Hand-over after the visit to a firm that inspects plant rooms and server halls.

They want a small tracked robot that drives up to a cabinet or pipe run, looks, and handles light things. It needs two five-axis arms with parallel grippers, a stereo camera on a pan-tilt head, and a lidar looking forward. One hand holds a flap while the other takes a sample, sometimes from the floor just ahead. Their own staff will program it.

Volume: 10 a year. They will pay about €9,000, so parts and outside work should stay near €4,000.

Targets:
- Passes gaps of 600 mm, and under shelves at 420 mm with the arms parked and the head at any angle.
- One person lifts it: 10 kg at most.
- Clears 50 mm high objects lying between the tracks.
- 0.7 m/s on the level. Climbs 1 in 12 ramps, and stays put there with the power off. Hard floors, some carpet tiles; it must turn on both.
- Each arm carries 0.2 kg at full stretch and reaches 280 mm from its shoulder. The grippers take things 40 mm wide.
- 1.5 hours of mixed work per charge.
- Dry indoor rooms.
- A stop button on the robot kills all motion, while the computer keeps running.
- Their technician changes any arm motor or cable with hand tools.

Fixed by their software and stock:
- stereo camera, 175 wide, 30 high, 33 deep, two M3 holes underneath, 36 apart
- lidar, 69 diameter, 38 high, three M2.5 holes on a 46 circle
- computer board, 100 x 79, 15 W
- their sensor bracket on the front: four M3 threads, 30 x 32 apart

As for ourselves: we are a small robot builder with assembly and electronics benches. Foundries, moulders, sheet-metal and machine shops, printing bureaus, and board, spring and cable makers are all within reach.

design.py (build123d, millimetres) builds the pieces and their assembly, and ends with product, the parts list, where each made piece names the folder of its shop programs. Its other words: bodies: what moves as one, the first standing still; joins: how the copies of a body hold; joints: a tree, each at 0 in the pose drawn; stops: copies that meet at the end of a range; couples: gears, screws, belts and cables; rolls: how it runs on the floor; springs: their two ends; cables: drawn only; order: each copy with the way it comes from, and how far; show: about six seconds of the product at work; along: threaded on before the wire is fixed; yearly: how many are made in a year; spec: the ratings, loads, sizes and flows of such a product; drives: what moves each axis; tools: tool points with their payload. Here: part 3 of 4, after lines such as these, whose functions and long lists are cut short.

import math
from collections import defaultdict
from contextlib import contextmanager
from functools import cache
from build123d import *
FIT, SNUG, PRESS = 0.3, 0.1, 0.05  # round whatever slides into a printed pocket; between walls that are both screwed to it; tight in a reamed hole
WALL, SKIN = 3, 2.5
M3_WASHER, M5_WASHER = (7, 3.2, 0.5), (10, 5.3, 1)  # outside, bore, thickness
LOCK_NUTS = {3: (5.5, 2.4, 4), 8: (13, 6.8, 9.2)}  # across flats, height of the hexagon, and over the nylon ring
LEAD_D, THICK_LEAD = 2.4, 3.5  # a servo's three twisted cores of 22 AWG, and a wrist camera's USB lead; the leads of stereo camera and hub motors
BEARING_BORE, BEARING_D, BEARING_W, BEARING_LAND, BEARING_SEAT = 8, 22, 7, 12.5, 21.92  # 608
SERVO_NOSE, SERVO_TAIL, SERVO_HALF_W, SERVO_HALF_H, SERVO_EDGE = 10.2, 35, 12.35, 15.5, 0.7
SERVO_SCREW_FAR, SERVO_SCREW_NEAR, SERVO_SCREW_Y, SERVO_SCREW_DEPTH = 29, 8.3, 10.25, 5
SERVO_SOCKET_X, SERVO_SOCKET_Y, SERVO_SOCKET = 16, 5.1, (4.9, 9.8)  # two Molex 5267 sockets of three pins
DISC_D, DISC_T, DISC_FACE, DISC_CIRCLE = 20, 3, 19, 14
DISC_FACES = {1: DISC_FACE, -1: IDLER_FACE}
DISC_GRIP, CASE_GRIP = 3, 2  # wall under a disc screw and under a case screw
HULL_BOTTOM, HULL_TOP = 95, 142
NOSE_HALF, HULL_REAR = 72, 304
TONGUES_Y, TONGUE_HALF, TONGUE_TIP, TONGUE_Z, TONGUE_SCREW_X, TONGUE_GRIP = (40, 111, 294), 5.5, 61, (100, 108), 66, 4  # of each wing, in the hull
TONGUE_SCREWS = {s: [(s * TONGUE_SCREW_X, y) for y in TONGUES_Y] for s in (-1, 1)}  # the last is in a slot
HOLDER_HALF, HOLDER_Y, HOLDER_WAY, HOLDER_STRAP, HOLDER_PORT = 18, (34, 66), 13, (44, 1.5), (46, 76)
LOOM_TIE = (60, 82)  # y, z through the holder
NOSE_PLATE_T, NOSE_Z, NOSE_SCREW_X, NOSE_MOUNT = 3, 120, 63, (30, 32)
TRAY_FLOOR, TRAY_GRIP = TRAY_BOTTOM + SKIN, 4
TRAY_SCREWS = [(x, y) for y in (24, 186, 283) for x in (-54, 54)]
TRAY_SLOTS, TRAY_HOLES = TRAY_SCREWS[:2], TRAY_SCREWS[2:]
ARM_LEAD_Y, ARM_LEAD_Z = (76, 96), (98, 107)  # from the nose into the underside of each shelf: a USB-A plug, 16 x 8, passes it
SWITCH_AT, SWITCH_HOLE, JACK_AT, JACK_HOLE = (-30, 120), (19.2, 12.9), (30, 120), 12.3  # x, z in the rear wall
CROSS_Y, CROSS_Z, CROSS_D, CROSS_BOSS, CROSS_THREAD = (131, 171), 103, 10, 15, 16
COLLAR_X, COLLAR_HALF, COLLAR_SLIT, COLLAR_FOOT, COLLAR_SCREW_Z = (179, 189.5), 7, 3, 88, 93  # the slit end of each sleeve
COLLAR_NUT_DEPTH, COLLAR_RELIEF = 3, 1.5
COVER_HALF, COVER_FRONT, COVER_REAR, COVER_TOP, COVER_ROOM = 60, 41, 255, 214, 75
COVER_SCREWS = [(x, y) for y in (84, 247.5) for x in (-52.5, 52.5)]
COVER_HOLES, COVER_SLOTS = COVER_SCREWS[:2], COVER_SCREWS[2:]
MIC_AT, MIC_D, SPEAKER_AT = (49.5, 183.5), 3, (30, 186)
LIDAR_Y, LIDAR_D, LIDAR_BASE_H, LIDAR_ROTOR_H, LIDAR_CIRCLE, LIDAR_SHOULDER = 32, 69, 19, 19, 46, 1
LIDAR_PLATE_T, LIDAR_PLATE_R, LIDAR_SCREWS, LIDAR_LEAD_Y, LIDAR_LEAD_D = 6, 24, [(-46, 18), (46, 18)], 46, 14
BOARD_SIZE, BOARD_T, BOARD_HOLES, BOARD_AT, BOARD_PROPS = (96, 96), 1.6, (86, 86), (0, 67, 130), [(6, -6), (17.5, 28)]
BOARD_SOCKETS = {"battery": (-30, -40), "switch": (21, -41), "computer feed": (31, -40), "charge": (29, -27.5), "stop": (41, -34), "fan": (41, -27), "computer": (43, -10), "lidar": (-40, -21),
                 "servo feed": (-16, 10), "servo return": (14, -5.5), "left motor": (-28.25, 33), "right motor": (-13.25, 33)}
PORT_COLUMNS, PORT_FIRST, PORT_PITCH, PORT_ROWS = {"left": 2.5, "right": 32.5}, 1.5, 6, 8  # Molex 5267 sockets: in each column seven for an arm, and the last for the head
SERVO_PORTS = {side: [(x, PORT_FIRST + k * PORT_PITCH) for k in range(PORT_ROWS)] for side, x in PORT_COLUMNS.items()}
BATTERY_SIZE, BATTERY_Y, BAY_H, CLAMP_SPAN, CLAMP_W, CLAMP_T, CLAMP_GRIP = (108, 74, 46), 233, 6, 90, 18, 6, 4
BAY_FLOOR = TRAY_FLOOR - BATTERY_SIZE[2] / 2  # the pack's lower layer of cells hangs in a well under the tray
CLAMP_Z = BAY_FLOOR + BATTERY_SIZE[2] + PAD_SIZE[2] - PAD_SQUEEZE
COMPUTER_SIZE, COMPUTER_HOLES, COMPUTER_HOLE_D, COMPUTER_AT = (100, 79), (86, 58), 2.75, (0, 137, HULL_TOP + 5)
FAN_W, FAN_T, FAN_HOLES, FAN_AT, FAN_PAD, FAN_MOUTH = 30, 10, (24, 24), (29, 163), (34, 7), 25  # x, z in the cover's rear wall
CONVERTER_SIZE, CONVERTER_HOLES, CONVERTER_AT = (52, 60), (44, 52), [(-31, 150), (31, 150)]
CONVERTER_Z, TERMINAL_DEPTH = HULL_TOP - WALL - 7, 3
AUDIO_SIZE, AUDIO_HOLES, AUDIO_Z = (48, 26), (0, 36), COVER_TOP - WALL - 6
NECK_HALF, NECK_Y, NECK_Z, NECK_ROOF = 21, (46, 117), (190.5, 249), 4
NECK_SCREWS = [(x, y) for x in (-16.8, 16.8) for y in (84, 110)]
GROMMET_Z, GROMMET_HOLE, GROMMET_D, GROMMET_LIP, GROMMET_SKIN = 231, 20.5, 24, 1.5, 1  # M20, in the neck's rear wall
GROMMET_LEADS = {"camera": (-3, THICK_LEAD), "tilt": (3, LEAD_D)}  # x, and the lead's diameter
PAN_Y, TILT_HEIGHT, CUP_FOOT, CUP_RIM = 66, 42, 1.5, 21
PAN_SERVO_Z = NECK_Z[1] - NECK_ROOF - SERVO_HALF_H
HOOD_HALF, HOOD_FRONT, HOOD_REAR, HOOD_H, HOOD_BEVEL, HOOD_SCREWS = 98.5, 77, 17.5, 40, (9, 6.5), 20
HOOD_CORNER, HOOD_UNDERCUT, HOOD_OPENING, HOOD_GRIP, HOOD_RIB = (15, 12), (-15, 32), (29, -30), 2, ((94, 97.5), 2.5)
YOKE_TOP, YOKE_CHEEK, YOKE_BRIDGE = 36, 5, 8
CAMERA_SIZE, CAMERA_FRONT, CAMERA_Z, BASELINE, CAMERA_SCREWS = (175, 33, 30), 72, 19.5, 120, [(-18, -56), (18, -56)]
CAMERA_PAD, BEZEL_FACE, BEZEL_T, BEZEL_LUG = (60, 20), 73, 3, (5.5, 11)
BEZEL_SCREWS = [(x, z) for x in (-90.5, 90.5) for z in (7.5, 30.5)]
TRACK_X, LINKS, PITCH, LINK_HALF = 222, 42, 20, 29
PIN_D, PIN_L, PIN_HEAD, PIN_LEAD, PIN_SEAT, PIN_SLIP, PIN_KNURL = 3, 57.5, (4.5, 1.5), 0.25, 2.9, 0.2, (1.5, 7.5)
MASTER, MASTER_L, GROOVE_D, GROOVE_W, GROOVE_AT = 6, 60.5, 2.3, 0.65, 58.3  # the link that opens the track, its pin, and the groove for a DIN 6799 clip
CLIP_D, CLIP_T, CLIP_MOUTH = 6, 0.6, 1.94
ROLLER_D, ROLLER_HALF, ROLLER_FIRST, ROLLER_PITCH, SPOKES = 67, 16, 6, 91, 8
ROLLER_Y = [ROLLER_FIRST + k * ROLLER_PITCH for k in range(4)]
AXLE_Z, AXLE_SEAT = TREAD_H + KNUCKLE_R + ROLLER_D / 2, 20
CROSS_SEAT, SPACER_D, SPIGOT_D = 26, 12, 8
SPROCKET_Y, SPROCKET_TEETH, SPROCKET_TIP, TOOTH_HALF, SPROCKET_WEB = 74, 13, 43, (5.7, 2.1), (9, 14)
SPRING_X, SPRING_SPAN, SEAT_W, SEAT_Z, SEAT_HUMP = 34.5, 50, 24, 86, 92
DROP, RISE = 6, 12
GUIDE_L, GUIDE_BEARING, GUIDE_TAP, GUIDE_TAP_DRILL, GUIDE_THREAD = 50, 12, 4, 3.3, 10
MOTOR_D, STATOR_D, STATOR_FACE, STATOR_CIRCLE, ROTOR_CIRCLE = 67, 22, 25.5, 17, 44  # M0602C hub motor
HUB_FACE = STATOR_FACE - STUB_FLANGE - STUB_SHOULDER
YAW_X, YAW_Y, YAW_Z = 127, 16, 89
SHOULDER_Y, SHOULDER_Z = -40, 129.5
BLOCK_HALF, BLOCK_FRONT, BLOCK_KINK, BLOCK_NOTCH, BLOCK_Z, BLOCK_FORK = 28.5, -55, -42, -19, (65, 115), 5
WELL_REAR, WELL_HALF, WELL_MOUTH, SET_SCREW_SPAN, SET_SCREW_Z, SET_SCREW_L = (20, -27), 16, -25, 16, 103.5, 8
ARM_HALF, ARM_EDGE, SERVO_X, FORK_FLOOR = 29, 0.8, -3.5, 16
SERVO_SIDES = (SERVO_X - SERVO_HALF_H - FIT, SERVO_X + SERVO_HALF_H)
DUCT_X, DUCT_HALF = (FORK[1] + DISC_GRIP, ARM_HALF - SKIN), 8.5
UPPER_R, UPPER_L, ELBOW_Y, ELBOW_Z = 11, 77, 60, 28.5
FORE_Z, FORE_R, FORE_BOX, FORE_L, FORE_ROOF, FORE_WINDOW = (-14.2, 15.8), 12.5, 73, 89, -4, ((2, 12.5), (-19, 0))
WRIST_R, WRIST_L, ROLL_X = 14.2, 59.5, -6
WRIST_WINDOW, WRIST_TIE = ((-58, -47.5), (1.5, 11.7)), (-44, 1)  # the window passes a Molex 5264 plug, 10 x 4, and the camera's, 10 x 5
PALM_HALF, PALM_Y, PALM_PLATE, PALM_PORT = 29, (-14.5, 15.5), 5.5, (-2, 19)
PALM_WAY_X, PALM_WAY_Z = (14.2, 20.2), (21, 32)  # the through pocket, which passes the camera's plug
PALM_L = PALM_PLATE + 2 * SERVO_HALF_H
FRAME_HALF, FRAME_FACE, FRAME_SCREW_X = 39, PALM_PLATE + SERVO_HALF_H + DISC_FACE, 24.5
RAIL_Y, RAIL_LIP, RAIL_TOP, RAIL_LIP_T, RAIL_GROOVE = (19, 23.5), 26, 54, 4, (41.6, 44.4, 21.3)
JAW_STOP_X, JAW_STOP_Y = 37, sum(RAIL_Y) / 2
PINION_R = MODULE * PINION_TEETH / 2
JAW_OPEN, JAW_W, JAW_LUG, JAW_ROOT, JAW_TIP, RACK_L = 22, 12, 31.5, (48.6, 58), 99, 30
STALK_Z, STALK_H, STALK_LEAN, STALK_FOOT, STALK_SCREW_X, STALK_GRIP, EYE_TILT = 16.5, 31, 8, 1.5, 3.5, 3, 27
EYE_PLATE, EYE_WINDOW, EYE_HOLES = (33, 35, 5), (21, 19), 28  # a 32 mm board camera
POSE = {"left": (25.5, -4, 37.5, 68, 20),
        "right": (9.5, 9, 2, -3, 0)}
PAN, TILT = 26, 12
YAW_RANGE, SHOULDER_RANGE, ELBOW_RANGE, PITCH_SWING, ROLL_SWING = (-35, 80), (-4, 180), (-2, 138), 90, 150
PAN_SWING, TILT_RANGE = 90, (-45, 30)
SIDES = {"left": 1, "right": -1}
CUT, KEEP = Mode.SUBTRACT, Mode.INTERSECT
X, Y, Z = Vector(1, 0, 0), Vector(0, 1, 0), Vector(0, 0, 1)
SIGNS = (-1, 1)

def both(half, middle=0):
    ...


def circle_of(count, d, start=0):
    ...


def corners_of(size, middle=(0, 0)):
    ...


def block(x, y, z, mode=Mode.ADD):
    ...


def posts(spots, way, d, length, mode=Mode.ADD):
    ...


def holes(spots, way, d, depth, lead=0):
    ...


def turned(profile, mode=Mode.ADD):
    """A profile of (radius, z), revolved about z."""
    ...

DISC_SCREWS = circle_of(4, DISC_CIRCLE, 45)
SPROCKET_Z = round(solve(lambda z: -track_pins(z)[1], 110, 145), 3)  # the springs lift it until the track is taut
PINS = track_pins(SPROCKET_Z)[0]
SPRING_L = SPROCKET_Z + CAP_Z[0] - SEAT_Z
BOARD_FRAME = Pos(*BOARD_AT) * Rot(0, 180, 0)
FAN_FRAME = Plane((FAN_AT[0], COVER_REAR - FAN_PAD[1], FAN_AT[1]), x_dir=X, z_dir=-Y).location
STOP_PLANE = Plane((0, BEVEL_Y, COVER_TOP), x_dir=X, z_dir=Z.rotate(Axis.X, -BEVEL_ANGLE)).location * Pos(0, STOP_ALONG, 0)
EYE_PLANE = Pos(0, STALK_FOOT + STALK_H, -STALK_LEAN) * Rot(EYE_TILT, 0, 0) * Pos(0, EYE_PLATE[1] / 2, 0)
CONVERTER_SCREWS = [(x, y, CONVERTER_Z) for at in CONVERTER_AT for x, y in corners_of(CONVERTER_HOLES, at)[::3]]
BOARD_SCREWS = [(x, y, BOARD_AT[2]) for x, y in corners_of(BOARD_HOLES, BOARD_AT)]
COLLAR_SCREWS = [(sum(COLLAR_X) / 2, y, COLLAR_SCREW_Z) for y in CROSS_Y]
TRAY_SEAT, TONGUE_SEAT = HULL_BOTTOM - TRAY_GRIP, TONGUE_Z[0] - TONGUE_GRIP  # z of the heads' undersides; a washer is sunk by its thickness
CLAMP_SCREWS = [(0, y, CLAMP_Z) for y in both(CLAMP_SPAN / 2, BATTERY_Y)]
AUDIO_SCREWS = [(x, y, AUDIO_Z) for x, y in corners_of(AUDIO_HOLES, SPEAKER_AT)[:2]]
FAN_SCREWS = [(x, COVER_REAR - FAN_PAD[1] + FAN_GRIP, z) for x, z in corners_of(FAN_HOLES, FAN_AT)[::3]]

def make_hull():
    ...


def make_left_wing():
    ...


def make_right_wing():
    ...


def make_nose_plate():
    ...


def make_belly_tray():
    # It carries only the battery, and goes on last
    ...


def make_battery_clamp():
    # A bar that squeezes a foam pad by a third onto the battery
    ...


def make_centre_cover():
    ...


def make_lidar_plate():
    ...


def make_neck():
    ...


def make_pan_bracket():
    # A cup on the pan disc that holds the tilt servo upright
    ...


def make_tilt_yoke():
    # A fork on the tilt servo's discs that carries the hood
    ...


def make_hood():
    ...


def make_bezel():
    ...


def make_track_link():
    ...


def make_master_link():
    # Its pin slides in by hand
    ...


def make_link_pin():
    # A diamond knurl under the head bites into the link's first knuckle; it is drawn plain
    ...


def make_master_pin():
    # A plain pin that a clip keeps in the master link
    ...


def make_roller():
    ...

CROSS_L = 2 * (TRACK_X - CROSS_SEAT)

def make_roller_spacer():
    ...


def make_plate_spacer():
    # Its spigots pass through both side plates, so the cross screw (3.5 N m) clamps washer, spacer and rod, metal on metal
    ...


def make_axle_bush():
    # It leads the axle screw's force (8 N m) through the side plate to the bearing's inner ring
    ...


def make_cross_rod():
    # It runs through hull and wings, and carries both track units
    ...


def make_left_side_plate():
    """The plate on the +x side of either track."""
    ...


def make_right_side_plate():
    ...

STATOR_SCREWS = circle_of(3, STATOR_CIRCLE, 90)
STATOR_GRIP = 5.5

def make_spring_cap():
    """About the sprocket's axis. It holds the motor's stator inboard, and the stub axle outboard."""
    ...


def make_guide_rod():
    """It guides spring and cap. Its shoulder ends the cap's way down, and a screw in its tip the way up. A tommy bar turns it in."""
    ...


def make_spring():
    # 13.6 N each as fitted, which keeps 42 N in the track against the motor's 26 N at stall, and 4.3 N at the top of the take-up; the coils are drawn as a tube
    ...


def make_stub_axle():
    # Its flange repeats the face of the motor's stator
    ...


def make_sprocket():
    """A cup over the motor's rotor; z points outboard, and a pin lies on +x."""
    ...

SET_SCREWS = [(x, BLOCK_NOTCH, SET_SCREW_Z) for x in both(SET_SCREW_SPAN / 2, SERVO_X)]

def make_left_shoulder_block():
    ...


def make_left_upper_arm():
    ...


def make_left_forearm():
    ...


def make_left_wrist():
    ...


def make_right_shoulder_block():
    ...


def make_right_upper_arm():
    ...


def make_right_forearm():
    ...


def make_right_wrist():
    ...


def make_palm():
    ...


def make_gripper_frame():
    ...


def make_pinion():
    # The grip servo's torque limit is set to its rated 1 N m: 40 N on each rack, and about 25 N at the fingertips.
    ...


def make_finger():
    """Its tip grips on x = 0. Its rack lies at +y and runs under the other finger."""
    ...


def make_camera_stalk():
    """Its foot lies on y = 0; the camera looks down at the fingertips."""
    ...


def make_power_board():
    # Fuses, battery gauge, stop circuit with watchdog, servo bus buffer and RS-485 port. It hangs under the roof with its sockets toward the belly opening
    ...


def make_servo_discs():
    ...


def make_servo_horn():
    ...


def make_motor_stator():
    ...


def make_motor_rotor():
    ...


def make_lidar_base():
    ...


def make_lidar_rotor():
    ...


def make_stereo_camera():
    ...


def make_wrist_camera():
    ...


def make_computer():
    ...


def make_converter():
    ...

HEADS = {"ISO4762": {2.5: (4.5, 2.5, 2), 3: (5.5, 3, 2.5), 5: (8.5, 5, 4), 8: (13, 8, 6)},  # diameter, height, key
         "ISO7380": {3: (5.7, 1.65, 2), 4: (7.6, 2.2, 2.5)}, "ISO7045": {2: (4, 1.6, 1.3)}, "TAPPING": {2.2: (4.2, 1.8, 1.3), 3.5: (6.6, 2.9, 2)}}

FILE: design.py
@cache
def make_screw(standard, d, length):
    head, high, key = HEADS[standard][d]
    crown = (0.9, 0.9) if standard == "ISO4762" else (0.2, 0.55)
    point = (0.1 * d, 0.8 * d) if standard == "TAPPING" else (0.38 * d, 0.12 * d)
    with BuildPart() as screw:
        turned([(0, -length), (point[0], -length), (d / 2, point[1] - length), (d / 2, 0), (head / 2, 0), (head / 2, crown[0] * high), (crown[1] * head / 2, high), (0, high)])
        with BuildSketch(Plane.XY.offset(high)):
            RegularPolygon(key / 2, 6, major_radius=False)
        extrude(amount=-0.55 * high, mode=CUT)
    return screw.part


@cache
def make_set_screw():
    with BuildPart() as screw:
        turned([(0, -SET_SCREW_L), (1.15, -SET_SCREW_L), (1.5, 0.35 - SET_SCREW_L), (1.5, 0), (0, 0)])
        with BuildSketch():
            RegularPolygon(0.75, 6, major_radius=False)
        extrude(amount=-3, mode=CUT)
    return screw.part


@cache
def make_clip():
    with BuildPart() as clip:
        posts([(0, 0, 0)], Z, CLIP_D, CLIP_T)
        holes([(0, 0, 0)], Z, GROOVE_D, CLIP_T)
        block((0, CLIP_D), both(CLIP_MOUTH / 2), (0, CLIP_T), CUT)
    return clip.part


@cache
def make_nut(d, flats, high):
    with BuildPart() as nut:
        with BuildSketch():
            RegularPolygon(flats / 2, 6, major_radius=False)
            Circle(d / 2, mode=CUT)
        extrude(amount=high)
    return nut.part


@cache
def make_lock_nut(d):
    flats, hexagon, high = LOCK_NUTS[d]
    bore, r, edge = d / 2, flats / 2, 0.07 * flats
    with BuildPart() as nut:
        add(make_nut(d, flats, hexagon))
        turned([(bore, 0), (r, 0), (1.17 * r, edge), (1.17 * r, hexagon - edge), (r, hexagon), (bore, hexagon)], KEEP)
        turned([(bore, hexagon), (0.94 * r, hexagon), (0.94 * r, high - edge), (0.8 * r, high), (bore, high)])
    return nut.part


@cache
def make_ring(outer, bore, z0, z1):
    """An insert, a washer, or one ring of a bearing."""
    with BuildPart() as ring:
        posts([(0, 0, z0)], Z, outer, z1 - z0)
        holes([(0, 0, z0)], Z, bore, z1 - z0)
    return ring.part


SCREWS = {"Disc screw": ("ISO7380", 3, 6), "Servo screw": ("ISO7045", 2, 6), "Screw M2.5x8": ("ISO4762", 2.5, 8), "Screw M2.5x10": ("ISO4762", 2.5, 10),
          "Screw M3x8": ("ISO4762", 3, 8), "Screw M3x10": ("ISO4762", 3, 10), "Screw M3x16": ("ISO4762", 3, 16), "Button screw M3x8": ("ISO7380", 3, 8), "Cross screw": ("ISO4762", 5, 65),
          "Axle screw": ("ISO4762", 8, 50), "Tapping screw 2.2": ("TAPPING", 2.2, 6.5), "Long tapping screw 2.2": ("TAPPING", 2.2, 9.5),
          "Fan screw": ("TAPPING", 3.5, 9.5), "Stop screw": ("ISO7380", GUIDE_TAP, 8)}


# ---- Where each copy stands, what it moves with, and the order of assembly

PLACES, BODIES = defaultdict(list), defaultdict(list, hull=[])
ORDER = [[]]  # the steps of the product, and of each group that is being built aside
JOINS, JOINTS, DRIVES, COUPLES, STOPS, SPRINGS, TOOLS, CABLES, WHEELS = ([] for _ in range(9))
HOME = Location()


def point(frame, spot=(0, 0, 0)):
    return [round(v, 3) for v in (frame * Pos(*spot)).position]

def heading(frame, way):
    return [round(v, 5) for v in (frame * Pos(*way)).position - frame.position]


def facing(spot, way, x_dir=None):
    return Plane(spot, x_dir=x_dir, z_dir=way).location


def place(piece, body, *spots):
    """Stands copies of a piece, and gives their names."""
    names = [f"{piece}-{len(PLACES[piece]) + k + 1}" for k in range(len(spots))]
    PLACES[piece] += spots
    BODIES[body] += names
    return names


def step(names, way=None, travel=0):
    ORDER[-1].append({"put": names, **({"from": way, "travel": travel} if way else {})})


def put(piece, body, frame, way=None, travel=0):
    """One copy, which comes in from way, in its own coordinates."""
    names = place(piece, body, frame)
    step(names, way and heading(frame, way), travel)
    return names[0]


def fasten(piece, body, frame, seats, way, travel=25):
    """Screws, nuts or inserts at their seats, which come in from way."""
    names = place(piece, body, *[frame * facing(seat, way) for seat in seats])
    step(names, heading(frame, way), travel)
    return names


def inserts(host, body, frame, seats, way, piece="Insert M3"):
    JOINS.extend([name, host, "press"] for name in fasten(piece, body, frame, seats, way, 10))


@contextmanager
def group(name):
    ORDER.append([])
    yield
    steps = ORDER.pop()
    ORDER[-1].append({"group": name, "steps": steps})


@contextmanager
def aside(name, frame, way, travel):
    with group(name):
        yield
    step(["@" + name], heading(frame, way), travel)


def washered(screw, washer, thickness, frame, seat, way, travel):
    """A screw that comes in with its washer on it."""
    with aside(f"{screw} {len(PLACES[screw]) + 1}", frame, way, travel):
        put(screw, "hull", frame * facing(seat + way * thickness, way))
        put(washer, "hull", frame * facing(seat, way), -Z, travel)


def slot_screws(screw, spots, z, travel=25):
    """Screws that come from below into slots, with their washers, which bear at z."""
    for x, y in spots:
        washered(screw, "Washer M3", M3_WASHER[2], HOME, Vector(x, y, z), -Z, travel)


def hinge(name, on, moves, frame, axis, span=None):
    JOINTS.append({"name": name, "type": "hinge", "on": on, "moves": moves, "at": point(frame), "axis": heading(frame, axis), **({"range": list(span)} if span else {})})


# Rated and stall torque in N m, and degrees a second, at 12 V
STS3215, STS3250 = {"rated": 1.0, "peak": 2.9, "speed": 270}, {"rated": 1.57, "peak": 4.9, "speed": 450}
SERVOS = {"fork": ("Fork servo case", "Servo discs", STS3215), "end": ("End servo case", "Servo horn", STS3215), "shoulder": ("Strong servo case", "Strong servo discs", STS3250),
          "elbow": ("Strong servo case", "Strong servo discs", {**STS3250, "peak": 2.9})}  # its torque limit spares its single lead


def servo(joint, on, moves, case, output, way=None, travel=0, kind="fork"):
    fixed, turning, rating = SERVOS[kind]
    pair = place(fixed, on, case) + place(turning, moves, output)
    step(pair, way and heading(case, way), travel)
    DRIVES.append({"joint": joint, "by": pair, **rating, "brake": False})


def disc_screws(body, output, faces=SIGNS):
    for s in faces:
        fasten("Disc screw", body, output, [(x, y, s * (DISC_FACES[s] + DISC_GRIP)) for x, y in DISC_SCREWS], s * Z)


def case_screws(body, case, face, rows=(SERVO_SCREW_FAR,)):
    fasten("Servo screw", body, case, [(x, y, face * (SERVO_HALF_H + CASE_GRIP)) for x in rows for y in both(SERVO_SCREW_Y)], face * Z)


def bearing(host, turns, stands, frame):
    outer, inner = place("Bearing outer ring", turns, frame), place("Bearing inner ring", stands, frame)
    step(outer + inner, heading(frame, Z), 12)
    JOINS.append([outer[0], host, "press"])


def fit_hull():
    hull = put("Hull", "hull", HOME)
    inserts(hull, "hull", HOME, [(x, y, HULL_BOTTOM) for x, y in TRAY_SCREWS], -Z)
    inserts(hull, "hull", HOME, [(x, 0, z) for x, z in [(-NOSE_SCREW_X, NOSE_Z), (NOSE_SCREW_X, NOSE_Z), *corners_of(NOSE_MOUNT, (0, NOSE_Z))]], -Y)
    inserts(hull, "hull", HOME, [(x, y, HULL_TOP) for x, y in LIDAR_SCREWS], Z)
    inserts(hull, "hull", HOME, CONVERTER_SCREWS + BOARD_SCREWS, -Z)
    wings, collars = [], [(Vector(s * x, y, z), way) for s in SIDES.values() for (x, y, z), way in zip(COLLAR_SCREWS, (-Y, Y))]
    for name, s in SIDES.items():
        with aside(f"{name} wing", HOME, s * X, 20):
            wings.append(put(f"{name.title()} wing", "hull", HOME))
            inserts(wings[-1], "hull", HOME, [(x, y, TONGUE_Z[0]) for x, y in TONGUE_SCREWS[s]], -Z)
        *near, far = TONGUE_SCREWS[s]
        fasten("Button screw M3x8", "hull", HOME, [(x, y, TONGUE_SEAT) for x, y in near], -Z)
        slot_screws("Button screw M3x8", [far], TONGUE_SEAT + M3_WASHER[2])
    put("Nose plate", "hull", HOME, -Y, 10)
    fasten("Button screw M3x8", "hull", HOME, [(x, -NOSE_PLATE_T, NOSE_Z) for x in both(NOSE_SCREW_X)], -Y)
    JOINS.append([put("Main switch", "hull", facing((SWITCH_AT[0], HULL_REAR, SWITCH_AT[1]), Y, X), Z, 25), hull, "snap"])
    put("Charging socket", "hull", facing((JACK_AT[0], HULL_REAR, JACK_AT[1]), Y), Z, 20)
    fasten("Socket nut", "hull", HOME, [(JACK_AT[0], HULL_REAR - SKIN, JACK_AT[1])], -Y, 14)
    for at in CONVERTER_AT:
        put("Converter", "hull", Pos(*at, CONVERTER_Z) * Rot(0, 180, 0), Z, 60)
    put("Power board", "hull", BOARD_FRAME, Z, 60)
    fasten("Disc screw", "hull", Pos(0, 0, -BOARD_T), CONVERTER_SCREWS + BOARD_SCREWS, -Z)
    put("Computer", "hull", Pos(*COMPUTER_AT), Z, 20)
    fasten("Tapping screw 2.2", "hull", Pos(*COMPUTER_AT), [(x, y, BOARD_T) for x, y in corners_of(COMPUTER_HOLES)], Z)
    rods = place("Cross rod", "hull", *[facing((0, y, CROSS_Z), X) for y in CROSS_Y])
    step(rods, [1, 0, 0], CROSS_L + 10)
    for at, way in collars:
        put("Collar nut", "hull", facing(at - way * (COLLAR_HALF - COLLAR_NUT_DEPTH), -way, X), Z, 10)
        washered("Screw M3x16", "Washer M3", M3_WASHER[2], HOME, at + way * COLLAR_HALF, way, 20)
    JOINS.extend([rod, wing, "clamp"] for rod in rods for wing in wings)


def fit_lidar():
    seat = Pos(0, LIDAR_Y, HULL_TOP + LIDAR_PLATE_T)
    with aside("lidar", HOME, Z, 20):
        put("Lidar plate", "hull", HOME)
        pair = place("Lidar base", "hull", seat) + place("Lidar rotor", "lidar", seat * Pos(0, 0, LIDAR_BASE_H))
        step(pair, [0, 0, 1], 10)
        fasten("Screw M2.5x8", "hull", seat, [(x, y, -3) for x, y in circle_of(3, LIDAR_CIRCLE, -90)], -Z)
    fasten("Disc screw", "hull", HOME, [(x, y, HULL_TOP + 2) for x, y in LIDAR_SCREWS], Z)
    hinge("lidar", "hull", "lidar", seat, Z)
    # 5.5 turns a second; the torques are estimates for its small motor
    DRIVES.append({"joint": "lidar", "by": pair, "rated": 0.005, "peak": 0.01, "speed": 1980, "brake": False})


PAN_CASE = facing((0, PAN_Y, PAN_SERVO_Z), Z, Y)
PAN_FRAME = Pos(0, PAN_Y, PAN_SERVO_Z + DISC_FACE) * Rot(0, 0, PAN)
TILT_CASE = PAN_FRAME * facing((0, 0, TILT_HEIGHT), -X, -Z)
HEAD_FRAME = PAN_FRAME * Pos(0, 0, TILT_HEIGHT) * Rot(TILT, 0, 0)


def fit_cover_and_head():
    """The hood is built first. Its camera's lead is fixed, and is drawn through the empty neck: the USB-A plug can't turn behind the pan servo."""
    pan_horn, tilt_discs = PAN_FRAME * Pos(0, 0, -DISC_FACE), HEAD_FRAME * facing((0, 0, 0), -X, -Z)
    with group("hood"):
        put("Hood", "head", HEAD_FRAME)
        put("Stereo camera", "head", HEAD_FRAME, -Y, 45)
        fasten("Disc screw", "head", HEAD_FRAME, [(x, y, CAMERA_Z - CAMERA_SIZE[2] / 2 - SKIN) for x, y in CAMERA_SCREWS], -Z)
        put("Bezel", "head", HEAD_FRAME, -Y, 12)
        fasten("Long tapping screw 2.2", "head", HEAD_FRAME, [(x, -BEZEL_FACE, z) for x, z in BEZEL_SCREWS], -Y)
    with aside("centre cover", HOME, Z, 80):
        cover = put("Centre cover", "hull", HOME)
        inserts(cover, "hull", HOME, [(x, y, HULL_TOP) for x, y in COVER_SCREWS], -Z)
        inserts(cover, "hull", HOME, AUDIO_SCREWS, -Z)
        put("Audio unit", "hull", Pos(*SPEAKER_AT, AUDIO_Z), -Z, 70)
        fasten("Disc screw", "hull", Pos(0, 0, -BOARD_T), AUDIO_SCREWS, -Z)
        put("Stop button", "hull", STOP_PLANE, Z, 40)
        fasten("Stop button nut", "hull", STOP_PLANE, [(0, 0, -WALL)], -Z, 31)
        ORDER[-1].append({"put": place("Fan", "hull", FAN_FRAME), "path": [[0, -FAN_T, 0], [0, 0, -45]]})
        fasten("Fan screw", "hull", HOME, FAN_SCREWS, Y)
        with aside("neck", HOME, Z, 30):
            neck = put("Neck", "hull", HOME)
            inserts(neck, "hull", HOME, [(x, y, NECK_Z[0]) for x, y in NECK_SCREWS], -Z)
            servo("pan", "hull", "pan", PAN_CASE, pan_horn, -Z, 65, "end")
            case_screws("hull", PAN_CASE, 1, (SERVO_SCREW_NEAR, SERVO_SCREW_FAR))
            JOINS.append([put("Grommet", "hull", facing((0, NECK_Y[1], GROMMET_Z), Y, X), Z, 10), neck, "snap"])
        fasten("Screw M3x8", "hull", HOME, [(x, y, NECK_Z[0] - WALL) for x, y in NECK_SCREWS], -Z)
    fasten("Screw M3x8", "hull", HOME, [(x, y, HULL_TOP - WALL) for x, y in COVER_HOLES], -Z, 12)
    slot_screws("Screw M3x8", COVER_SLOTS, HULL_TOP - WALL, 12)
    put("Pan bracket", "pan", PAN_FRAME, Z, 10)
    disc_screws("pan", pan_horn, (1,))
    servo("tilt", "pan", "head", TILT_CASE, tilt_discs, -X, 25)
    case_screws("pan", TILT_CASE, -1)
    with aside("tilt yoke", HEAD_FRAME, Z, 30):
        yoke = put("Tilt yoke", "head", HEAD_FRAME)
        inserts(yoke, "head", HEAD_FRAME, [(x, y, YOKE_TOP) for x, y in corners_of((HOOD_SCREWS, HOOD_SCREWS))], Z)
    disc_screws("head", tilt_discs)
    step(["@hood"], heading(HEAD_FRAME, Z), 50)
    fasten("Disc screw", "head", HEAD_FRAME, [(x, y, YOKE_TOP + HOOD_GRIP) for x, y in corners_of((HOOD_SCREWS, HOOD_SCREWS))], Z)
    hinge("pan", "hull", "pan", PAN_FRAME, Z, both(PAN_SWING, -PAN))
    hinge("tilt", "pan", "head", HEAD_FRAME, X, [end - TILT for end in TILT_RANGE])


def fit_belly():
    """Until this step every socket of the power board and of the computer is open to a hand from below."""
    with aside("belly tray", HOME, -Z, 45):
        tray = put("Belly tray", "hull", HOME)
        inserts(tray, "hull", HOME, CLAMP_SCREWS, Z)
        put("Battery", "hull", Pos(0, BATTERY_Y, BAY_FLOOR), Z, 55)
        with aside("battery clamp", HOME, Z, 10):
            clamp = put("Battery clamp", "hull", Pos(0, BATTERY_Y, CLAMP_Z))
            JOINS.append([put("Battery pad", "hull", Pos(0, BATTERY_Y, CLAMP_Z), -Z, 10), clamp, "glue"])
        fasten("Screw M3x8", "hull", Pos(0, 0, CLAMP_GRIP), CLAMP_SCREWS, Z)
    fasten("Screw M3x8", "hull", HOME, [(x, y, TRAY_SEAT) for x, y in TRAY_HOLES], -Z)
    slot_screws("Screw M3x8", TRAY_SLOTS, TRAY_SEAT + M3_WASHER[2])


def fit_track(name, s):
    """Built on the bench from its inner plate outward, and then pushed onto the cross rods."""
    unit, out, carrier = Pos(s * TRACK_X, 0, 0), s * X, f"{name} carrier"
    hub = unit * Pos(0, SPROCKET_Y, SPROCKET_Z)
    inner, outer = ("Right side plate", "Left side plate")[::s]
    seats = {side: [(side * SPRING_X, y, SEAT_Z) for y in both(SPRING_SPAN / 2, SPROCKET_Y)] for side in SIGNS}

    def side_plate(piece, side):
        plate = put(piece, "hull", unit)
        inserts(plate, "hull", unit, seats[side], Z, "Insert M5")
        bushes = place("Axle bush", "hull", *[unit * facing((side * ROLLER_HALF, y, AXLE_Z), side * X) for y in ROLLER_Y])
        step(bushes, heading(HOME, -side * X), 10)
        JOINS.extend([bush, plate, "press"] for bush in bushes)
        return plate

    with aside(f"{name} track", HOME, out, 30):
        plates = [side_plate(inner, -s)]
        for k, y in enumerate(ROLLER_Y, 1):
            roller, axle = f"{name} roller {k}", unit * facing((0, y, AXLE_Z), out)
            with aside(roller, HOME, out, 20):
                wheel = put("Roller", roller, axle)
                bearing(wheel, roller, "hull", axle * Rot(180, 0, 0) * Pos(0, 0, ROLLER_HALF - BEARING_W))
                put("Roller spacer", "hull", axle, Z, 30)
                bearing(wheel, roller, "hull", axle * Pos(0, 0, ROLLER_HALF - BEARING_W))
            hinge(roller, "hull", roller, axle, s * Z)
        spacers = place("Plate spacer", "hull", *[unit * facing((0, y, CROSS_Z), X) for y in CROSS_Y])
        step(spacers, heading(HOME, out), 10)
        with aside(f"{name} outer plate", HOME, out, 15):
            plates.append(side_plate(outer, s))
        JOINS.extend([spacer, plate, "press"] for spacer in spacers for plate in plates)
        step(place("Axle nut", "hull", *[unit * facing((s * AXLE_SEAT, y, AXLE_Z), out, Z) for y in ROLLER_Y]), heading(HOME, out), 12)
        fasten("Axle screw", "hull", unit, [(-s * AXLE_SEAT, y, AXLE_Z) for y in ROLLER_Y], -out, 65)
        guides = fasten("Guide rod", "hull", unit, seats[-1] + seats[1], Z, 15)
        for spring, seat in zip(fasten("Spring", "hull", unit, seats[-1] + seats[1], Z, GUIDE_L + 5), seats[-1] + seats[1]):
            SPRINGS.append({"copy": spring, "from": ["hull", point(unit, seat)], "to": [carrier, point(unit * Pos(0, 0, SPRING_L), seat)]})
        with aside(f"{name} drive", HOME, Z, 60):
            stator, rotor = hub * facing((0, 0, 0), out, s * Y), hub * facing((0, 0, 0), out, (0, PINS[1][0] - SPROCKET_Y, PINS[1][1] - SPROCKET_Z))
            motor = place("Motor stator", carrier, stator) + place("Motor rotor", f"{name} sprocket", rotor)
            step(motor)
            sprocket = put("Sprocket", f"{name} sprocket", rotor, Z, 30)
            fasten("Screw M3x10", f"{name} sprocket", rotor, [(x, y, SPROCKET_WEB[1]) for x, y in circle_of(3, ROTOR_CIRCLE)], Z)
            bearing(sprocket, f"{name} sprocket", carrier, rotor * Pos(0, 0, HUB_FACE - BEARING_W))
            put("Stub axle", carrier, hub * facing(out * STATOR_FACE, -out, -s * Y), -Z, 12)
            for side in (-s, s):
                frame = hub * Rot(0, 0, 90 - 90 * side)
                cap = put("Spring cap", carrier, frame, X, 10)
                fasten("Screw M2.5x10", carrier, frame, [(STATOR_FACE + STATOR_GRIP, y, z) for y, z in STATOR_SCREWS], X, 30)
        fasten("Stop screw", "hull", unit * Pos(0, 0, GUIDE_L), seats[-1] + seats[1], Z)
        links = []
        for k, ((y0, z0), (y1, z1)) in enumerate(zip(PINS, PINS[1:] + PINS[:1])):
            frame = unit * Pos(0, y0, z0) * Rot(math.degrees(math.atan2(z1 - z0, y1 - y0)), 0, 0)
            links.append(put("Master link" if k == MASTER else "Track link", "hull", frame, Z, 25))
        # The master pin goes in last, with the caps held down
        heads = [(LINK_HALF, y, z) for y, z in PINS]
        pins = fasten("Link pin", "hull", unit, heads[:MASTER] + heads[MASTER + 1:], X, PIN_L + 5)
        JOINS.extend([pin, link, "press"] for pin, link in zip(pins, links[:MASTER] + links[MASTER + 1:]))
        put("Master pin", "hull", unit * facing(heads[MASTER], X), Z, MASTER_L + 5)
        put("Pin clip", "hull", unit * facing(heads[MASTER], X, -Z) * Pos(0, 0, -GROOVE_AT - GROOVE_W), -X, 15)
    for y in CROSS_Y:
        washered("Cross screw", "Washer M5", M5_WASHER[2], unit, Vector(s * CROSS_SEAT, y, CROSS_Z), out, 75)
    WHEELS.append([roller, wheel])
    JOINTS.append({"name": f"{name} tensioner", "type": "slide", "on": "hull", "moves": carrier, "at": point(hub), "axis": [0, 0, 1], "range": [-DROP, 0]})
    # The taut track ends the way up, which grows as it wears, until the stop screws end it at RISE
    STOPS.extend([{"joint": f"{name} tensioner", "at": -DROP, "between": [cap, guides[1 + s]]}, {"joint": f"{name} tensioner", "at": 0, "between": [sprocket, links[0]]}])
    hinge(f"{name} drive", carrier, f"{name} sprocket", hub, X)
    DRIVES.append({"joint": f"{name} drive", "by": motor, "rated": 0.55, "peak": 1.1, "speed": 1200, "brake": False})  # direct drive, 200 rpm


STALK_FOOT_AT = Pos(0, PALM_Y[1], STALK_Z)
EYE_AT = STALK_FOOT_AT * EYE_PLANE * Pos(0, 1, -EYE_PLATE[2])


def arm_frames(name):
    """The frames of shoulder block, upper arm, forearm, wrist and gripper."""
    s, (yaw, upper, fore, wrist, roll) = SIDES[name], POSE[name]
    j1 = Pos(s * YAW_X, YAW_Y, 0) * Rot(0, 0, s * yaw)
    j2 = j1 * Pos(0, SHOULDER_Y, SHOULDER_Z) * Rot(upper, 0, 0)
    j3 = j2 * Pos(0, ELBOW_Y, ELBOW_Z) * Rot(-upper - fore, 0, 0)
    j4 = j3 * Pos(0, -FORE_L, 0) * Rot(fore - wrist, 0, 0)
    j5 = j4 * Pos(s * ROLL_X, SERVO_HALF_H - WRIST_L - DISC_FACE, 0) * Rot(90, 0, 0) * Rot(0, 0, s * roll)
    return j1, j2, j3, j4, j5


def servo_frames(name):
    """The cases of an arm's six servos."""
    s, (j1, j2, j3, j4, j5) = SIDES[name], arm_frames(name)
    return (facing((s * YAW_X, YAW_Y, YAW_Z), Z, Y), j1 * facing((s * SERVO_X, SHOULDER_Y, SHOULDER_Z), -s * X, -Z),
            j2 * facing((s * SERVO_X, ELBOW_Y, ELBOW_Z), -s * X, -Z), j3 * facing((s * SERVO_X, -FORE_L, 0), -s * X, Y),
            j4 * facing((s * ROLL_X, SERVO_HALF_H - WRIST_L, 0), -Y, s * X), j5 * facing((0, 0, PALM_PLATE + SERVO_HALF_H), Z, -Y))


def fit_arm(name, s):
    """The shoulder block with both its servos is slid into the holder and screwed. The rest is built on the bench, and then goes onto the shoulder's discs."""
    yaw, upper, fore, wrist, roll = POSE[name]
    (j1, j2, j3, j4, j5), cases, side = arm_frames(name), servo_frames(name), name.title()
    links = ["hull"] + [f"{name} {link}" for link in ("shoulder block", "upper arm", "forearm", "wrist", "gripper", "pinion")]
    joints = [f"{name} {joint}" for joint in ("yaw", "shoulder", "elbow", "wrist pitch", "wrist roll", "grip")]
    outputs = [j1 * Pos(0, 0, YAW_Z), *(j * facing((s * SERVO_X, 0, 0), -s * X, Y) for j in (j2, j3, j4)), j5 * Pos(0, 0, -DISC_FACE), cases[5] * Rot(0, 0, 45)]
    drive = lambda k, *way, **kind: servo(joints[k], links[k], links[k + 1], cases[k], outputs[k], *way, **kind)
    with aside(f"{name} shoulder", HOME, -Y, 30):
        seats = [(s * x, y, z) for x, y, z in SET_SCREWS]
        inserts(put(f"{side} shoulder block", links[1], j1), links[1], j1, seats, Y)
        drive(1, -X, 30, kind="shoulder")
        fasten("Set screw", links[1], j1, [(x, SHOULDER_Y + SERVO_HALF_W + SET_SCREW_L, z) for x, _, z in seats], Y)
        case_screws(links[1], cases[1], -1)
        drive(0, X, 30)
        disc_screws(links[1], outputs[0])
    for face in SIGNS:
        case_screws("hull", cases[0], face)
    with aside(f"{name} arm", j2, Y, 22):
        put(f"{side} upper arm", links[2], j2)
        drive(2, -X, 25, kind="elbow")
        for face in SIGNS:
            case_screws(links[2], cases[2], face)
        put(f"{side} forearm", links[3], j3, -Y, 35)
        disc_screws(links[3], outputs[2])
        drive(3, -X, 25)
        case_screws(links[3], cases[3], -1)
        with aside(f"{name} wrist", j4, -Y, 30):
            put(f"{side} wrist", links[4], j4)
            drive(4, Z, 35, kind="end")
            case_screws(links[4], cases[4], -1, (SERVO_SCREW_NEAR,))
        disc_screws(links[4], outputs[3])
        with aside(f"{name} palm", j5, Z, 10):
            inserts(put("Palm", links[5], j5), links[5], j5, [(x, 0, PALM_L) for x in both(FRAME_SCREW_X)], Z)
            with aside(f"{name} wrist camera", j5, Y, 15):
                put("Camera stalk", links[5], j5 * STALK_FOOT_AT)
                put("Wrist camera", links[5], j5 * EYE_AT, -Z, 20)
                fasten("Tapping screw 2.2", links[5], j5 * EYE_AT, [(x, y, -BOARD_T) for x, y in corners_of((EYE_HOLES, EYE_HOLES))], -Z)
            fasten("Long tapping screw 2.2", links[5], j5 * STALK_FOOT_AT, [(x, -STALK_GRIP, 0) for x in both(STALK_SCREW_X)], -Y, 40)
        disc_screws(links[5], outputs[4], (1,))
        drive(5, Z, 35, kind="end")
        frame = put("Gripper frame", links[5], j5, Z, 10)
        fasten("Button screw M3x8", links[5], j5, [(x, 0, FRAME_FACE) for x in both(FRAME_SCREW_X)], Z)
        case_screws(links[5], cases[5], 1)
        jaws = [j5 * Rot(0, 0, turn) * Pos(JAW_OPEN, 0, 0) for turn in (0, 180)]
        fingers = [put("Finger", f"{name} finger {k}", jaw, X, 50) for k, jaw in enumerate(jaws, 1)]
        ends = fasten("Tapping screw 2.2", links[5], j5, [(x, JAW_STOP_Y, RAIL_TOP) for x in (JAW_STOP_X, -JAW_STOP_X)], Z)
        pinion = put("Pinion", links[6], j5 * Pos(0, 0, FRAME_FACE), Z, 65)
        disc_screws(links[6], outputs[5], (1,))
    disc_screws(links[2], outputs[1])
    hinge(joints[0], links[0], links[1], outputs[0], s * Z, [end - yaw for end in YAW_RANGE])
    hinge(joints[1], links[1], links[2], j2, X, [end - upper for end in SHOULDER_RANGE])
    hinge(joints[2], links[2], links[3], j3, -X, [end - upper - fore for end in ELBOW_RANGE])
    hinge(joints[3], links[3], links[4], j4, -X, both(PITCH_SWING, fore - wrist))
    hinge(joints[4], links[4], links[5], j5, s * Z, both(ROLL_SWING, -roll))
    ratio, spare = math.radians(PINION_R), JAW_STOP_X - HEADS["TAPPING"][2.2][0] / 2 - JAW_OPEN - JAW_W
    hinge(joints[5], links[5], links[6], cases[5], Z, (-spare / ratio, JAW_OPEN / ratio))
    for k, (jaw, finger, end) in enumerate(zip(jaws, fingers, ends), 1):
        slide = f"{name} finger {k}"
        JOINTS.append({"name": slide, "type": "slide", "on": links[5], "moves": slide, "at": point(jaw, (0, 0, RAIL_TOP)), "axis": heading(jaw, X), "range": [-JAW_OPEN, spare]})
        COUPLES.append({"follows": slide, "drive": joints[5], "ratio": -ratio, "between": [finger, pinion]})
        STOPS.extend([{"joint": slide, "at": spare, "between": [finger, end]}, {"joint": slide, "at": -JAW_OPEN, "between": fingers}])
    TOOLS.append({"on": frame, "at": point(j5, (0, 0, JAW_TIP - 10)), "payload_kg": 0.2})


fit_hull()
for side_name, sign in SIDES.items():
    fit_arm(side_name, sign)
fit_lidar()
fit_cover_and_head()
for side_name, sign in SIDES.items():
    fit_track(side_name, sign)
fit_belly()


# ---- Cables

RED, LEAD_BLACK = "red rubber", "black rubber"
RIBBON = 1.5
UPPER_LANE, LOWER_LANE, BATTERY_LANE = 95.5, 90, 84  # heights at which the leads pass under the cross rods, tied to them
RISER_FRONT, RISER_REAR = 186, 191  # where they rise between converters and battery
# An arm's loom is six leads round a seventh: each lead's place in it, as x and z in the forearm's duct
LOOM_LANES = {"roll": (0, 0), **dict(zip(("pitch", "shoulder 2", "shoulder 1", "elbow", "grip", "camera"), circle_of(6, 2 * LEAD_D, 90)))}


def run(body, frame, *spots, side=1):
    return [(body, Vector(point(frame, (side * x, y, z)))) for x, y, z in spots]


def inside(*spots, side=1):
    return run("hull", HOME, *spots, side=side)


def drop(at, lane, *rest):
    """A lead that drops from its socket on the power board to its lane."""
    x, y, z = point(BOARD_FRAME, (*at, BOARD_T))
    return inside((x, y, z), (x, y, lane), *rest)


def plug(name, lane, *rest):
    return drop(BOARD_SOCKETS[name], lane, *rest)


def cable(d, way, finish=LEAD_BLACK):
    """Straight runs between the corners of its way, joined by bends of four diameters' radius."""
    legs = [(b - a) for (_, a), (_, b) in zip(way, way[1:])]
    wants = [0, *(4 * d * math.tan(math.radians(a.get_angle(b)) / 2) for a, b in zip(legs, legs[1:])), 0]
    share = [min(1, 0.96 * leg.length / max(wants[k] + wants[k + 1], 1e-6)) for k, leg in enumerate(legs)]
    through = [(*way[0], legs[0])]
    for k, (body, corner) in enumerate(way[1:-1], 1):
        back = wants[k] * min(share[k - 1], share[k])
        through += [(body, corner - legs[k - 1].normalized() * back, legs[k - 1]), (body, corner + legs[k].normalized() * back, legs[k])]
    through.append((*way[-1], legs[-1]))
    CABLES.append({"d": d, "finish": finish, "through": [[body, [round(v, 2) for v in at], [round(v, 3) for v in leg.normalized()]] for body, at, leg in through]})


def beside(way, offset):
    """The way of a lead that runs along another, mitred at each corner; offset is where it lies at the start."""
    legs = [(b - a).normalized() for (_, a), (_, b) in zip(way, way[1:])]
    across = [offset]
    for before, after in zip(legs, legs[1:] + legs[-1:]):
        across.append(across[-1] - before * across[-1].dot(before + after) / before.dot(before + after))
    return [(body, at + aside) for (body, at), aside in zip(way, across)]


def pair(d, way, red=X):
    """A red and a black wire side by side; red is the side of the plus pin at the start."""
    for s, finish in zip(SIGNS, (LEAD_BLACK, RED)):
        cable(d, beside(way, red * s * (d / 2 + 0.3)), finish)


def port(x, z, *rest):
    """A lead that leaves the computer's row of sockets."""
    rear = COMPUTER_AT[1] + COMPUTER_SIZE[1] / 2
    return inside((x, rear, COMPUTER_AT[2] + z), *rest)

def wire_arm(name, s):
    """Every servo has its own lead from the board, with a plug at each end. They are drawn in one by one, and then tied into a loom."""
    (j1, j2, j3, j4, j5), under = arm_frames(name), YAW_Z - SERVO_HALF_H
    shoulder = lambda *spots: run(f"{name} shoulder block", j1, *spots, side=s)
    upper = lambda *spots: run(f"{name} upper arm", j2, *spots, side=s)
    fore = lambda *spots: run(f"{name} forearm", j3, *spots, side=s)
    wrist = lambda *spots: run(f"{name} wrist", j4, *spots, side=s)
    hand = lambda *spots: run(f"{name} gripper", j5, *spots, side=s)
    hull = lambda *spots: inside(*spots, side=s)
    socket, duct, flank, (hole_y, hole_z) = SERVO_SIDES[1] - 3, sum(DUCT_X) / 2, YAW_X + HOLDER_HALF + 4.5, (sum(ARM_LEAD_Y) / 2 - 2, sum(ARM_LEAD_Z) / 2)
    yaw_x, yaw_y, floor = YAW_X - SERVO_SOCKET_Y, YAW_Y + SERVO_SOCKET_X, BLOCK_Z[0] + HOLDER_STRAP[1] + LEAD_D / 2 + FIT
    shoulder_z, elbow_y, elbow_z, wrist_y = SHOULDER_Z - SERVO_SOCKET_X, ELBOW_Y - SERVO_SOCKET_Y, ELBOW_Z - SERVO_SOCKET_X, SERVO_SOCKET_X - FORE_L + 1
    roll_x, roll_y, low = ROLL_X + SERVO_SOCKET_X, 2 * SERVO_HALF_H - WRIST_L, LOOM_TIE[1] - 0.5

    # The loom passes under the shelf and along the holder. A bight under the shoulder servo feeds the yaw, and it crosses the pitch joints at their axes.
    to_well = (hull((58, hole_y, hole_z), (93, hole_y, hole_z), (flank, hole_y - 4, low), (flank, 3, low))
               + shoulder((-12, -27, low), (-12, -48.5, low), (duct - 0.5, -48.5, low)))
    to_elbow = shoulder((duct, SHOULDER_Y - 3, SHOULDER_Z)) + upper((duct, 40, 0))
    to_pitch = upper((duct, ELBOW_Y, 0)) + fore((duct, 0, 0), (duct, -45, 0))
    to_roll = wrist((duct, 0, 0))
    backward = (to_well + to_elbow + to_pitch + to_roll)[::-1]
    lanes = {lead: beside(backward, Vector(heading(j3, (s * x, 0, z))))[::-1] for lead, (x, z) in LOOM_LANES.items()}
    well, elbow, pitch = len(to_well), len(to_well + to_elbow), len(to_well + to_elbow + to_pitch)

    # The gripper's two leads leave the wrist by its window, and hang in a free loop of 110 or more to their tie on the palm. The roll's ends take up 97 of it.
    room, (window_y, window_z) = SKIN - ARM_HALF + 4, (sum(span) / 2 for span in WRIST_WINDOW)
    loop = (wrist((duct + 1, -12, 2), (duct + 1, -23, 2), (room, -23, 2), (room, window_y, window_z), (-41, window_y, window_z), (-39, -44, -54))
            + hand((-21, -54, 0), (-21, -30, 0)))
    grip, camera = (beside(loop, Vector(heading(j4, (0, 0, side * LEAD_D / 2)))) for side in SIGNS)

    leads = {f"shoulder {k}": lanes[f"shoulder {k}"][:well] + shoulder((duct - 2, y, shoulder_z), (socket, y, shoulder_z)) for k, y in enumerate(both(SERVO_SOCKET_Y, SHOULDER_Y), 1)}
    leads["elbow"] = lanes["elbow"][:elbow] + upper((duct - 2, elbow_y - 8, LEAD_D), (duct - 2, elbow_y, elbow_z), (socket, elbow_y, elbow_z))
    leads["pitch"] = lanes["pitch"][:pitch] + fore((duct - 1, wrist_y, SERVO_SOCKET_Y), (socket, wrist_y, SERVO_SOCKET_Y))
    leads["roll"] = lanes["roll"] + wrist((duct, -21, -SERVO_SOCKET_Y), (roll_x, -24, -SERVO_SOCKET_Y), (roll_x, roll_y - 3, -SERVO_SOCKET_Y))
    leads["grip"] = lanes["grip"] + grip + hand((-22, -17.5, -0.5), (-SERVO_SOCKET_Y, -SERVO_SOCKET_X, -1), (-SERVO_SOCKET_Y, -SERVO_SOCKET_X, PALM_PLATE + 3))
    leads["yaw"] = hull((58, hole_y + 6, hole_z), (90, hole_y + 6, hole_z), (yaw_x, hole_y + 8, floor + 12), (yaw_x, 76, floor), (yaw_x, yaw_y, floor), (yaw_x, yaw_y, under + 3))
    for at, way in zip(SERVO_PORTS[name], sorted(leads.values(), key=lambda way: way[0][1].Y)):  # a servo has an address, so any socket serves it
        cable(LEAD_D, drop(at, way[0][1].Z) + way)
    usb, way_x, way_z = -14 if s < 0 else 4, -sum(PALM_WAY_X) / 2, sum(PALM_WAY_Z) / 2
    cable(LEAD_D, port(usb, 6, (usb, 199, COMPUTER_AT[2] + 6), (usb, 199, 115)) + hull((50, 198, 112), (58, 170, 110), (56, 124, 110), (48, 106, 99.8), (48, hole_y + 1, 99.8))
          + lanes["camera"] + camera + hand((way_x - 2, -20.5, 1.5), (way_x, -20.5, way_z), (way_x, 22, way_z), (-12, 28, 1))
          + run(f"{name} gripper", j5 * EYE_AT, (0, -12, -16), (0, 5, -16), (0, 5, -7)))


def wire_head():
    """Both leads to the head leave the neck through its grommet, and hang in a drip loop that is long enough for the whole pan."""
    pan_y, under, way = PAN_Y + SERVO_SOCKET_X, PAN_SERVO_Z - SERVO_HALF_H, PAN_Y + SERVO_TAIL + 2.5
    tilt_z, (camera_x, _), (tilt_x, _) = TILT_HEIGHT - SERVO_SOCKET_X, GROMMET_LEADS["camera"], GROMMET_LEADS["tilt"]
    to_neck = lambda side, x, riser: drop(SERVO_PORTS[side][-1], UPPER_LANE, (riser, 160, UPPER_LANE), (riser, RISER_FRONT, UPPER_LANE), (riser, RISER_FRONT, 182), (x, 135, 182))
    cable(LEAD_D, to_neck("left", SERVO_SOCKET_Y + 3, 19) + inside((SERVO_SOCKET_Y, pan_y, 182), (SERVO_SOCKET_Y, pan_y, under + 3)))
    cable(LEAD_D, to_neck("right", tilt_x, 15.5) + inside((tilt_x, way, 182), (tilt_x, way, GROMMET_Z), (tilt_x, 124, GROMMET_Z), (22, 140, 219), (44, 124, 240), (48, 96, 262))
          + run("pan", PAN_FRAME, (30, SERVO_SOCKET_Y, tilt_z - 1), (SERVO_HALF_H - 3, SERVO_SOCKET_Y, tilt_z)))
    cable(THICK_LEAD, run("head", HEAD_FRAME, (-12, CAMERA_SIZE[1] - CAMERA_FRONT - 3, CAMERA_Z), (-10, 14, CAMERA_Z + 1), (-12, 40, 12))
          + inside((-42, 135, 270), (-26, 150, 216), (camera_x, 128, GROMMET_Z), (camera_x, way, GROMMET_Z), (camera_x, way, 181.5), (-14, 206, 184), (-14, 206, 161)) + port(-14, 14)[::-1])


def wire_hull():
    rear, low = HULL_REAR - 16, TRAY_FLOOR + 9
    (servo_x, servo_y), (logic_x, logic_y) = CONVERTER_AT[::-1]
    ends, z = CONVERTER_SIZE[1] / 2 - TERMINAL_DEPTH, CONVERTER_Z - 8
    # The battery's lead, the only one to the tray, lies in a loop that lets the tray come 130 mm down before it is unplugged
    pair(3.4, plug("battery", BATTERY_LANE, (30, 62, BATTERY_LANE), (-30, 75, BATTERY_LANE), (-30, 118, BATTERY_LANE), (41, 135, BATTERY_LANE), (41, 165, BATTERY_LANE), (41, 186, low),
                   (41, BATTERY_Y - BATTERY_SIZE[1] / 2, low)), -X)
    pair(1.6, plug("switch", LOWER_LANE, (-21, RISER_REAR, LOWER_LANE), (-19, RISER_REAR, SWITCH_AT[1]), (SWITCH_AT[0], 260, SWITCH_AT[1]), (SWITCH_AT[0], rear - 1, SWITCH_AT[1])))
    pair(1.6, plug("charge", UPPER_LANE, (-14, 75, UPPER_LANE), (-14, 100, LOWER_LANE), (-14, RISER_REAR, LOWER_LANE), (-14, RISER_REAR, JACK_AT[1]), (JACK_AT[0], 250, JACK_AT[1]), (JACK_AT[0], rear + 3, JACK_AT[1])), -Y)
    pair(1.2, plug("stop", LOWER_LANE, (-45, 60, LOWER_LANE), (-45, RISER_REAR, LOWER_LANE), (-45, RISER_REAR, 128), (0, 222, 132)) + run("hull", STOP_PLANE, (0, 0, -50), (0, 0, -32)))
    pair(1.2, plug("fan", LOWER_LANE + 3, (-39, 70, LOWER_LANE), (-39, RISER_REAR, LOWER_LANE), (-39, RISER_REAR, 116), (-36, 226, 127), (36, 228, 127), (39, 225, 174), (42, COVER_REAR - FAN_PAD[1] - FAN_T, 174)))
    pair(2.4, plug("servo feed", 109, (21, 98, 109), (servo_x - 6, 111, 109), (servo_x - 1, 112, z), (servo_x - 1, servo_y - ends, z)), -X)
    pair(2.4, plug("servo return", LOWER_LANE, (-2, 110, LOWER_LANE), (servo_x - 3, 172, LOWER_LANE), (servo_x - 3, RISER_REAR, LOWER_LANE), (servo_x, RISER_REAR, z), (servo_x, servo_y + ends, z)), -X)
    pair(1.6, plug("computer feed", 102, (-36, 48, UPPER_LANE), (-36, 80, UPPER_LANE), (-15, 116, UPPER_LANE), (logic_x + 2, 116, z), (logic_x + 2, logic_y - ends, z)), Y)
    pair(1.6, inside((logic_x, logic_y + ends, z), (logic_x, 190, z)) + port(-31, 7, (-31, 190, COMPUTER_AT[2] + 7))[::-1])
    cable(RIBBON, plug("computer", UPPER_LANE, (-43, 120, UPPER_LANE), (12, 162, UPPER_LANE), (12, RISER_FRONT, UPPER_LANE), (12, RISER_FRONT - 3, 168), (44.5, 179, 168), (44.5, 150, 168), (44.5, 150, COMPUTER_AT[2] + 10)))
    above = (BOARD_AT[2] + HULL_TOP - WALL) / 2
    cable(2.5, inside((0, LIDAR_LEAD_Y, HULL_TOP + LIDAR_PLATE_T + 3), (0, LIDAR_LEAD_Y, above), (0, 208, above), (4, 208, 161)) + port(4, 14))
    # The lidar's 5 V comes from behind the stop relay, round the board's edge
    pair(1.2, plug("lidar", 118, (54, LIDAR_LEAD_Y, 118), (54, LIDAR_LEAD_Y, above), (3, LIDAR_LEAD_Y, above), (3, LIDAR_LEAD_Y, HULL_TOP + LIDAR_PLATE_T + 3)), Y)
    cable(RIBBON, inside((SPEAKER_AT[0] + 12, SPEAKER_AT[1] + 5, AUDIO_Z - 4), (35, 192, COMPUTER_AT[2] + 3.5)) + port(35, 3.5))
    between = BOARD_AT[1] + SERVO_PORTS["left"][-1][1] - PORT_PITCH / 2  # the last two rows of servo leads
    for name, s in SIDES.items():  # each motor's lead follows the tensioner with its bend outside the wing
        hub, socket = Pos(0, SPROCKET_Y, SPROCKET_Z), -BOARD_SOCKETS[f"{name} motor"][0]
        cable(THICK_LEAD, run(f"{name} carrier", hub, (TRACK_X - STATOR_FACE + 4, 0, 0), (160, 0, 0), side=s)
              + inside((160, 98, 134), (160, 112, 134), (150, 140, 125), (63, 140, 122), (63, between, 111), side=s) + plug(f"{name} motor", 108.5, (socket + s * 16, between, 108.5))[::-1])


for side_name, sign in SIDES.items():
    wire_arm(side_name, sign)
wire_head()
wire_hull()


if __name__ == "__main__":
    assembly = Compound(children=[
        *[at * make_hull() for at in PLACES["Hull"]],  # Hull
        *[at * make_left_wing() for at in PLACES["Left wing"]],  # Left wing
        *[at * make_right_wing() for at in PLACES["Right wing"]],  # Right wing
        *[at * make_nose_plate() for at in PLACES["Nose plate"]],  # Nose plate
        *[at * make_belly_tray() for at in PLACES["Belly tray"]],  # Belly tray
        *[at * make_battery_clamp() for at in PLACES["Battery clamp"]],  # Battery clamp
        *[at * make_centre_cover() for at in PLACES["Centre cover"]],  # Centre cover
        *[at * make_lidar_plate() for at in PLACES["Lidar plate"]],  # Lidar plate
        *[at * make_neck() for at in PLACES["Neck"]],  # Neck
        *[at * make_pan_bracket() for at in PLACES["Pan bracket"]],  # Pan bracket
        *[at * make_tilt_yoke() for at in PLACES["Tilt yoke"]],  # Tilt yoke
        *[at * make_hood() for at in PLACES["Hood"]],  # Hood
        *[at * make_bezel() for at in PLACES["Bezel"]],  # Bezel
        *[at * make_left_side_plate() for at in PLACES["Left side plate"]],  # Left side plate
        *[at * make_right_side_plate() for at in PLACES["Right side plate"]],  # Right side plate
        *[at * make_spring_cap() for at in PLACES["Spring cap"]],  # Spring cap
        *[at * make_sprocket() for at in PLACES["Sprocket"]],  # Sprocket
        *[at * make_roller() for at in PLACES["Roller"]],  # Roller
        *[at * make_track_link() for at in PLACES["Track link"]],  # Track link
        *[at * make_link_pin() for at in PLACES["Link pin"]],  # Link pin
        *[at * make_master_link() for at in PLACES["Master link"]],  # Master link
        *[at * make_master_pin() for at in PLACES["Master pin"]],  # Master pin
        *[at * make_axle_bush() for at in PLACES["Axle bush"]],  # Axle bush
        *[at * make_roller_spacer() for at in PLACES["Roller spacer"]],  # Roller spacer
        *[at * make_plate_spacer() for at in PLACES["Plate spacer"]],  # Plate spacer
        *[at * make_cross_rod() for at in PLACES["Cross rod"]],  # Cross rod
        *[at * make_guide_rod() for at in PLACES["Guide rod"]],  # Guide rod
        *[at * make_stub_axle() for at in PLACES["Stub axle"]],  # Stub axle
        *[at * make_spring() for at in PLACES["Spring"]],  # Spring
        *[at * make_left_shoulder_block() for at in PLACES["Left shoulder block"]],  # Left shoulder block
        *[at * make_right_shoulder_block() for at in PLACES["Right shoulder block"]],  # Right shoulder block
        *[at * make_left_upper_arm() for at in PLACES["Left upper arm"]],  # Left upper arm
        *[at * make_right_upper_arm() for at in PLACES["Right upper arm"]],  # Right upper arm
        *[at * make_left_forearm() for at in PLACES["Left forearm"]],  # Left forearm
        *[at * make_right_forearm() for at in PLACES["Right forearm"]],  # Right forearm
        *[at * make_left_wrist() for at in PLACES["Left wrist"]],  # Left wrist
        *[at * make_right_wrist() for at in PLACES["Right wrist"]],  # Right wrist
        *[at * make_palm() for at in PLACES["Palm"]],  # Palm
        *[at * make_gripper_frame() for at in PLACES["Gripper frame"]],  # Gripper frame
        *[at * make_pinion() for at in PLACES["Pinion"]],  # Pinion
        *[at * make_finger() for at in PLACES["Finger"]],  # Finger
        *[at * make_camera_stalk() for at in PLACES["Camera stalk"]],  # Camera stalk
        *[at * make_power_board() for at in PLACES["Power board"]],  # Power board
        *[at * make_servo_discs() for at in PLACES["Servo discs"]],  # Servo discs
        *[at * make_servo_horn() for at in PLACES["Servo horn"]],  # Servo horn
        *[at * make_motor_stator() for at in PLACES["Motor stator"]],  # Motor stator
        *[at * make_motor_rotor() for at in PLACES["Motor rotor"]],  # Motor rotor
        *[at * make_lidar_base() for at in PLACES["Lidar base"]],  # Lidar base
        *[at * make_lidar_rotor() for at in PLACES["Lidar rotor"]],  # Lidar rotor
        *[at * make_stereo_camera() for at in PLACES["Stereo camera"]],  # Stereo camera
        *[at * make_wrist_camera() for at in PLACES["Wrist camera"]],  # Wrist camera
        *[at * make_computer() for at in PLACES["Computer"]],  # Computer
        *[at * make_converter() for at in PLACES["Converter"]],  # Converter
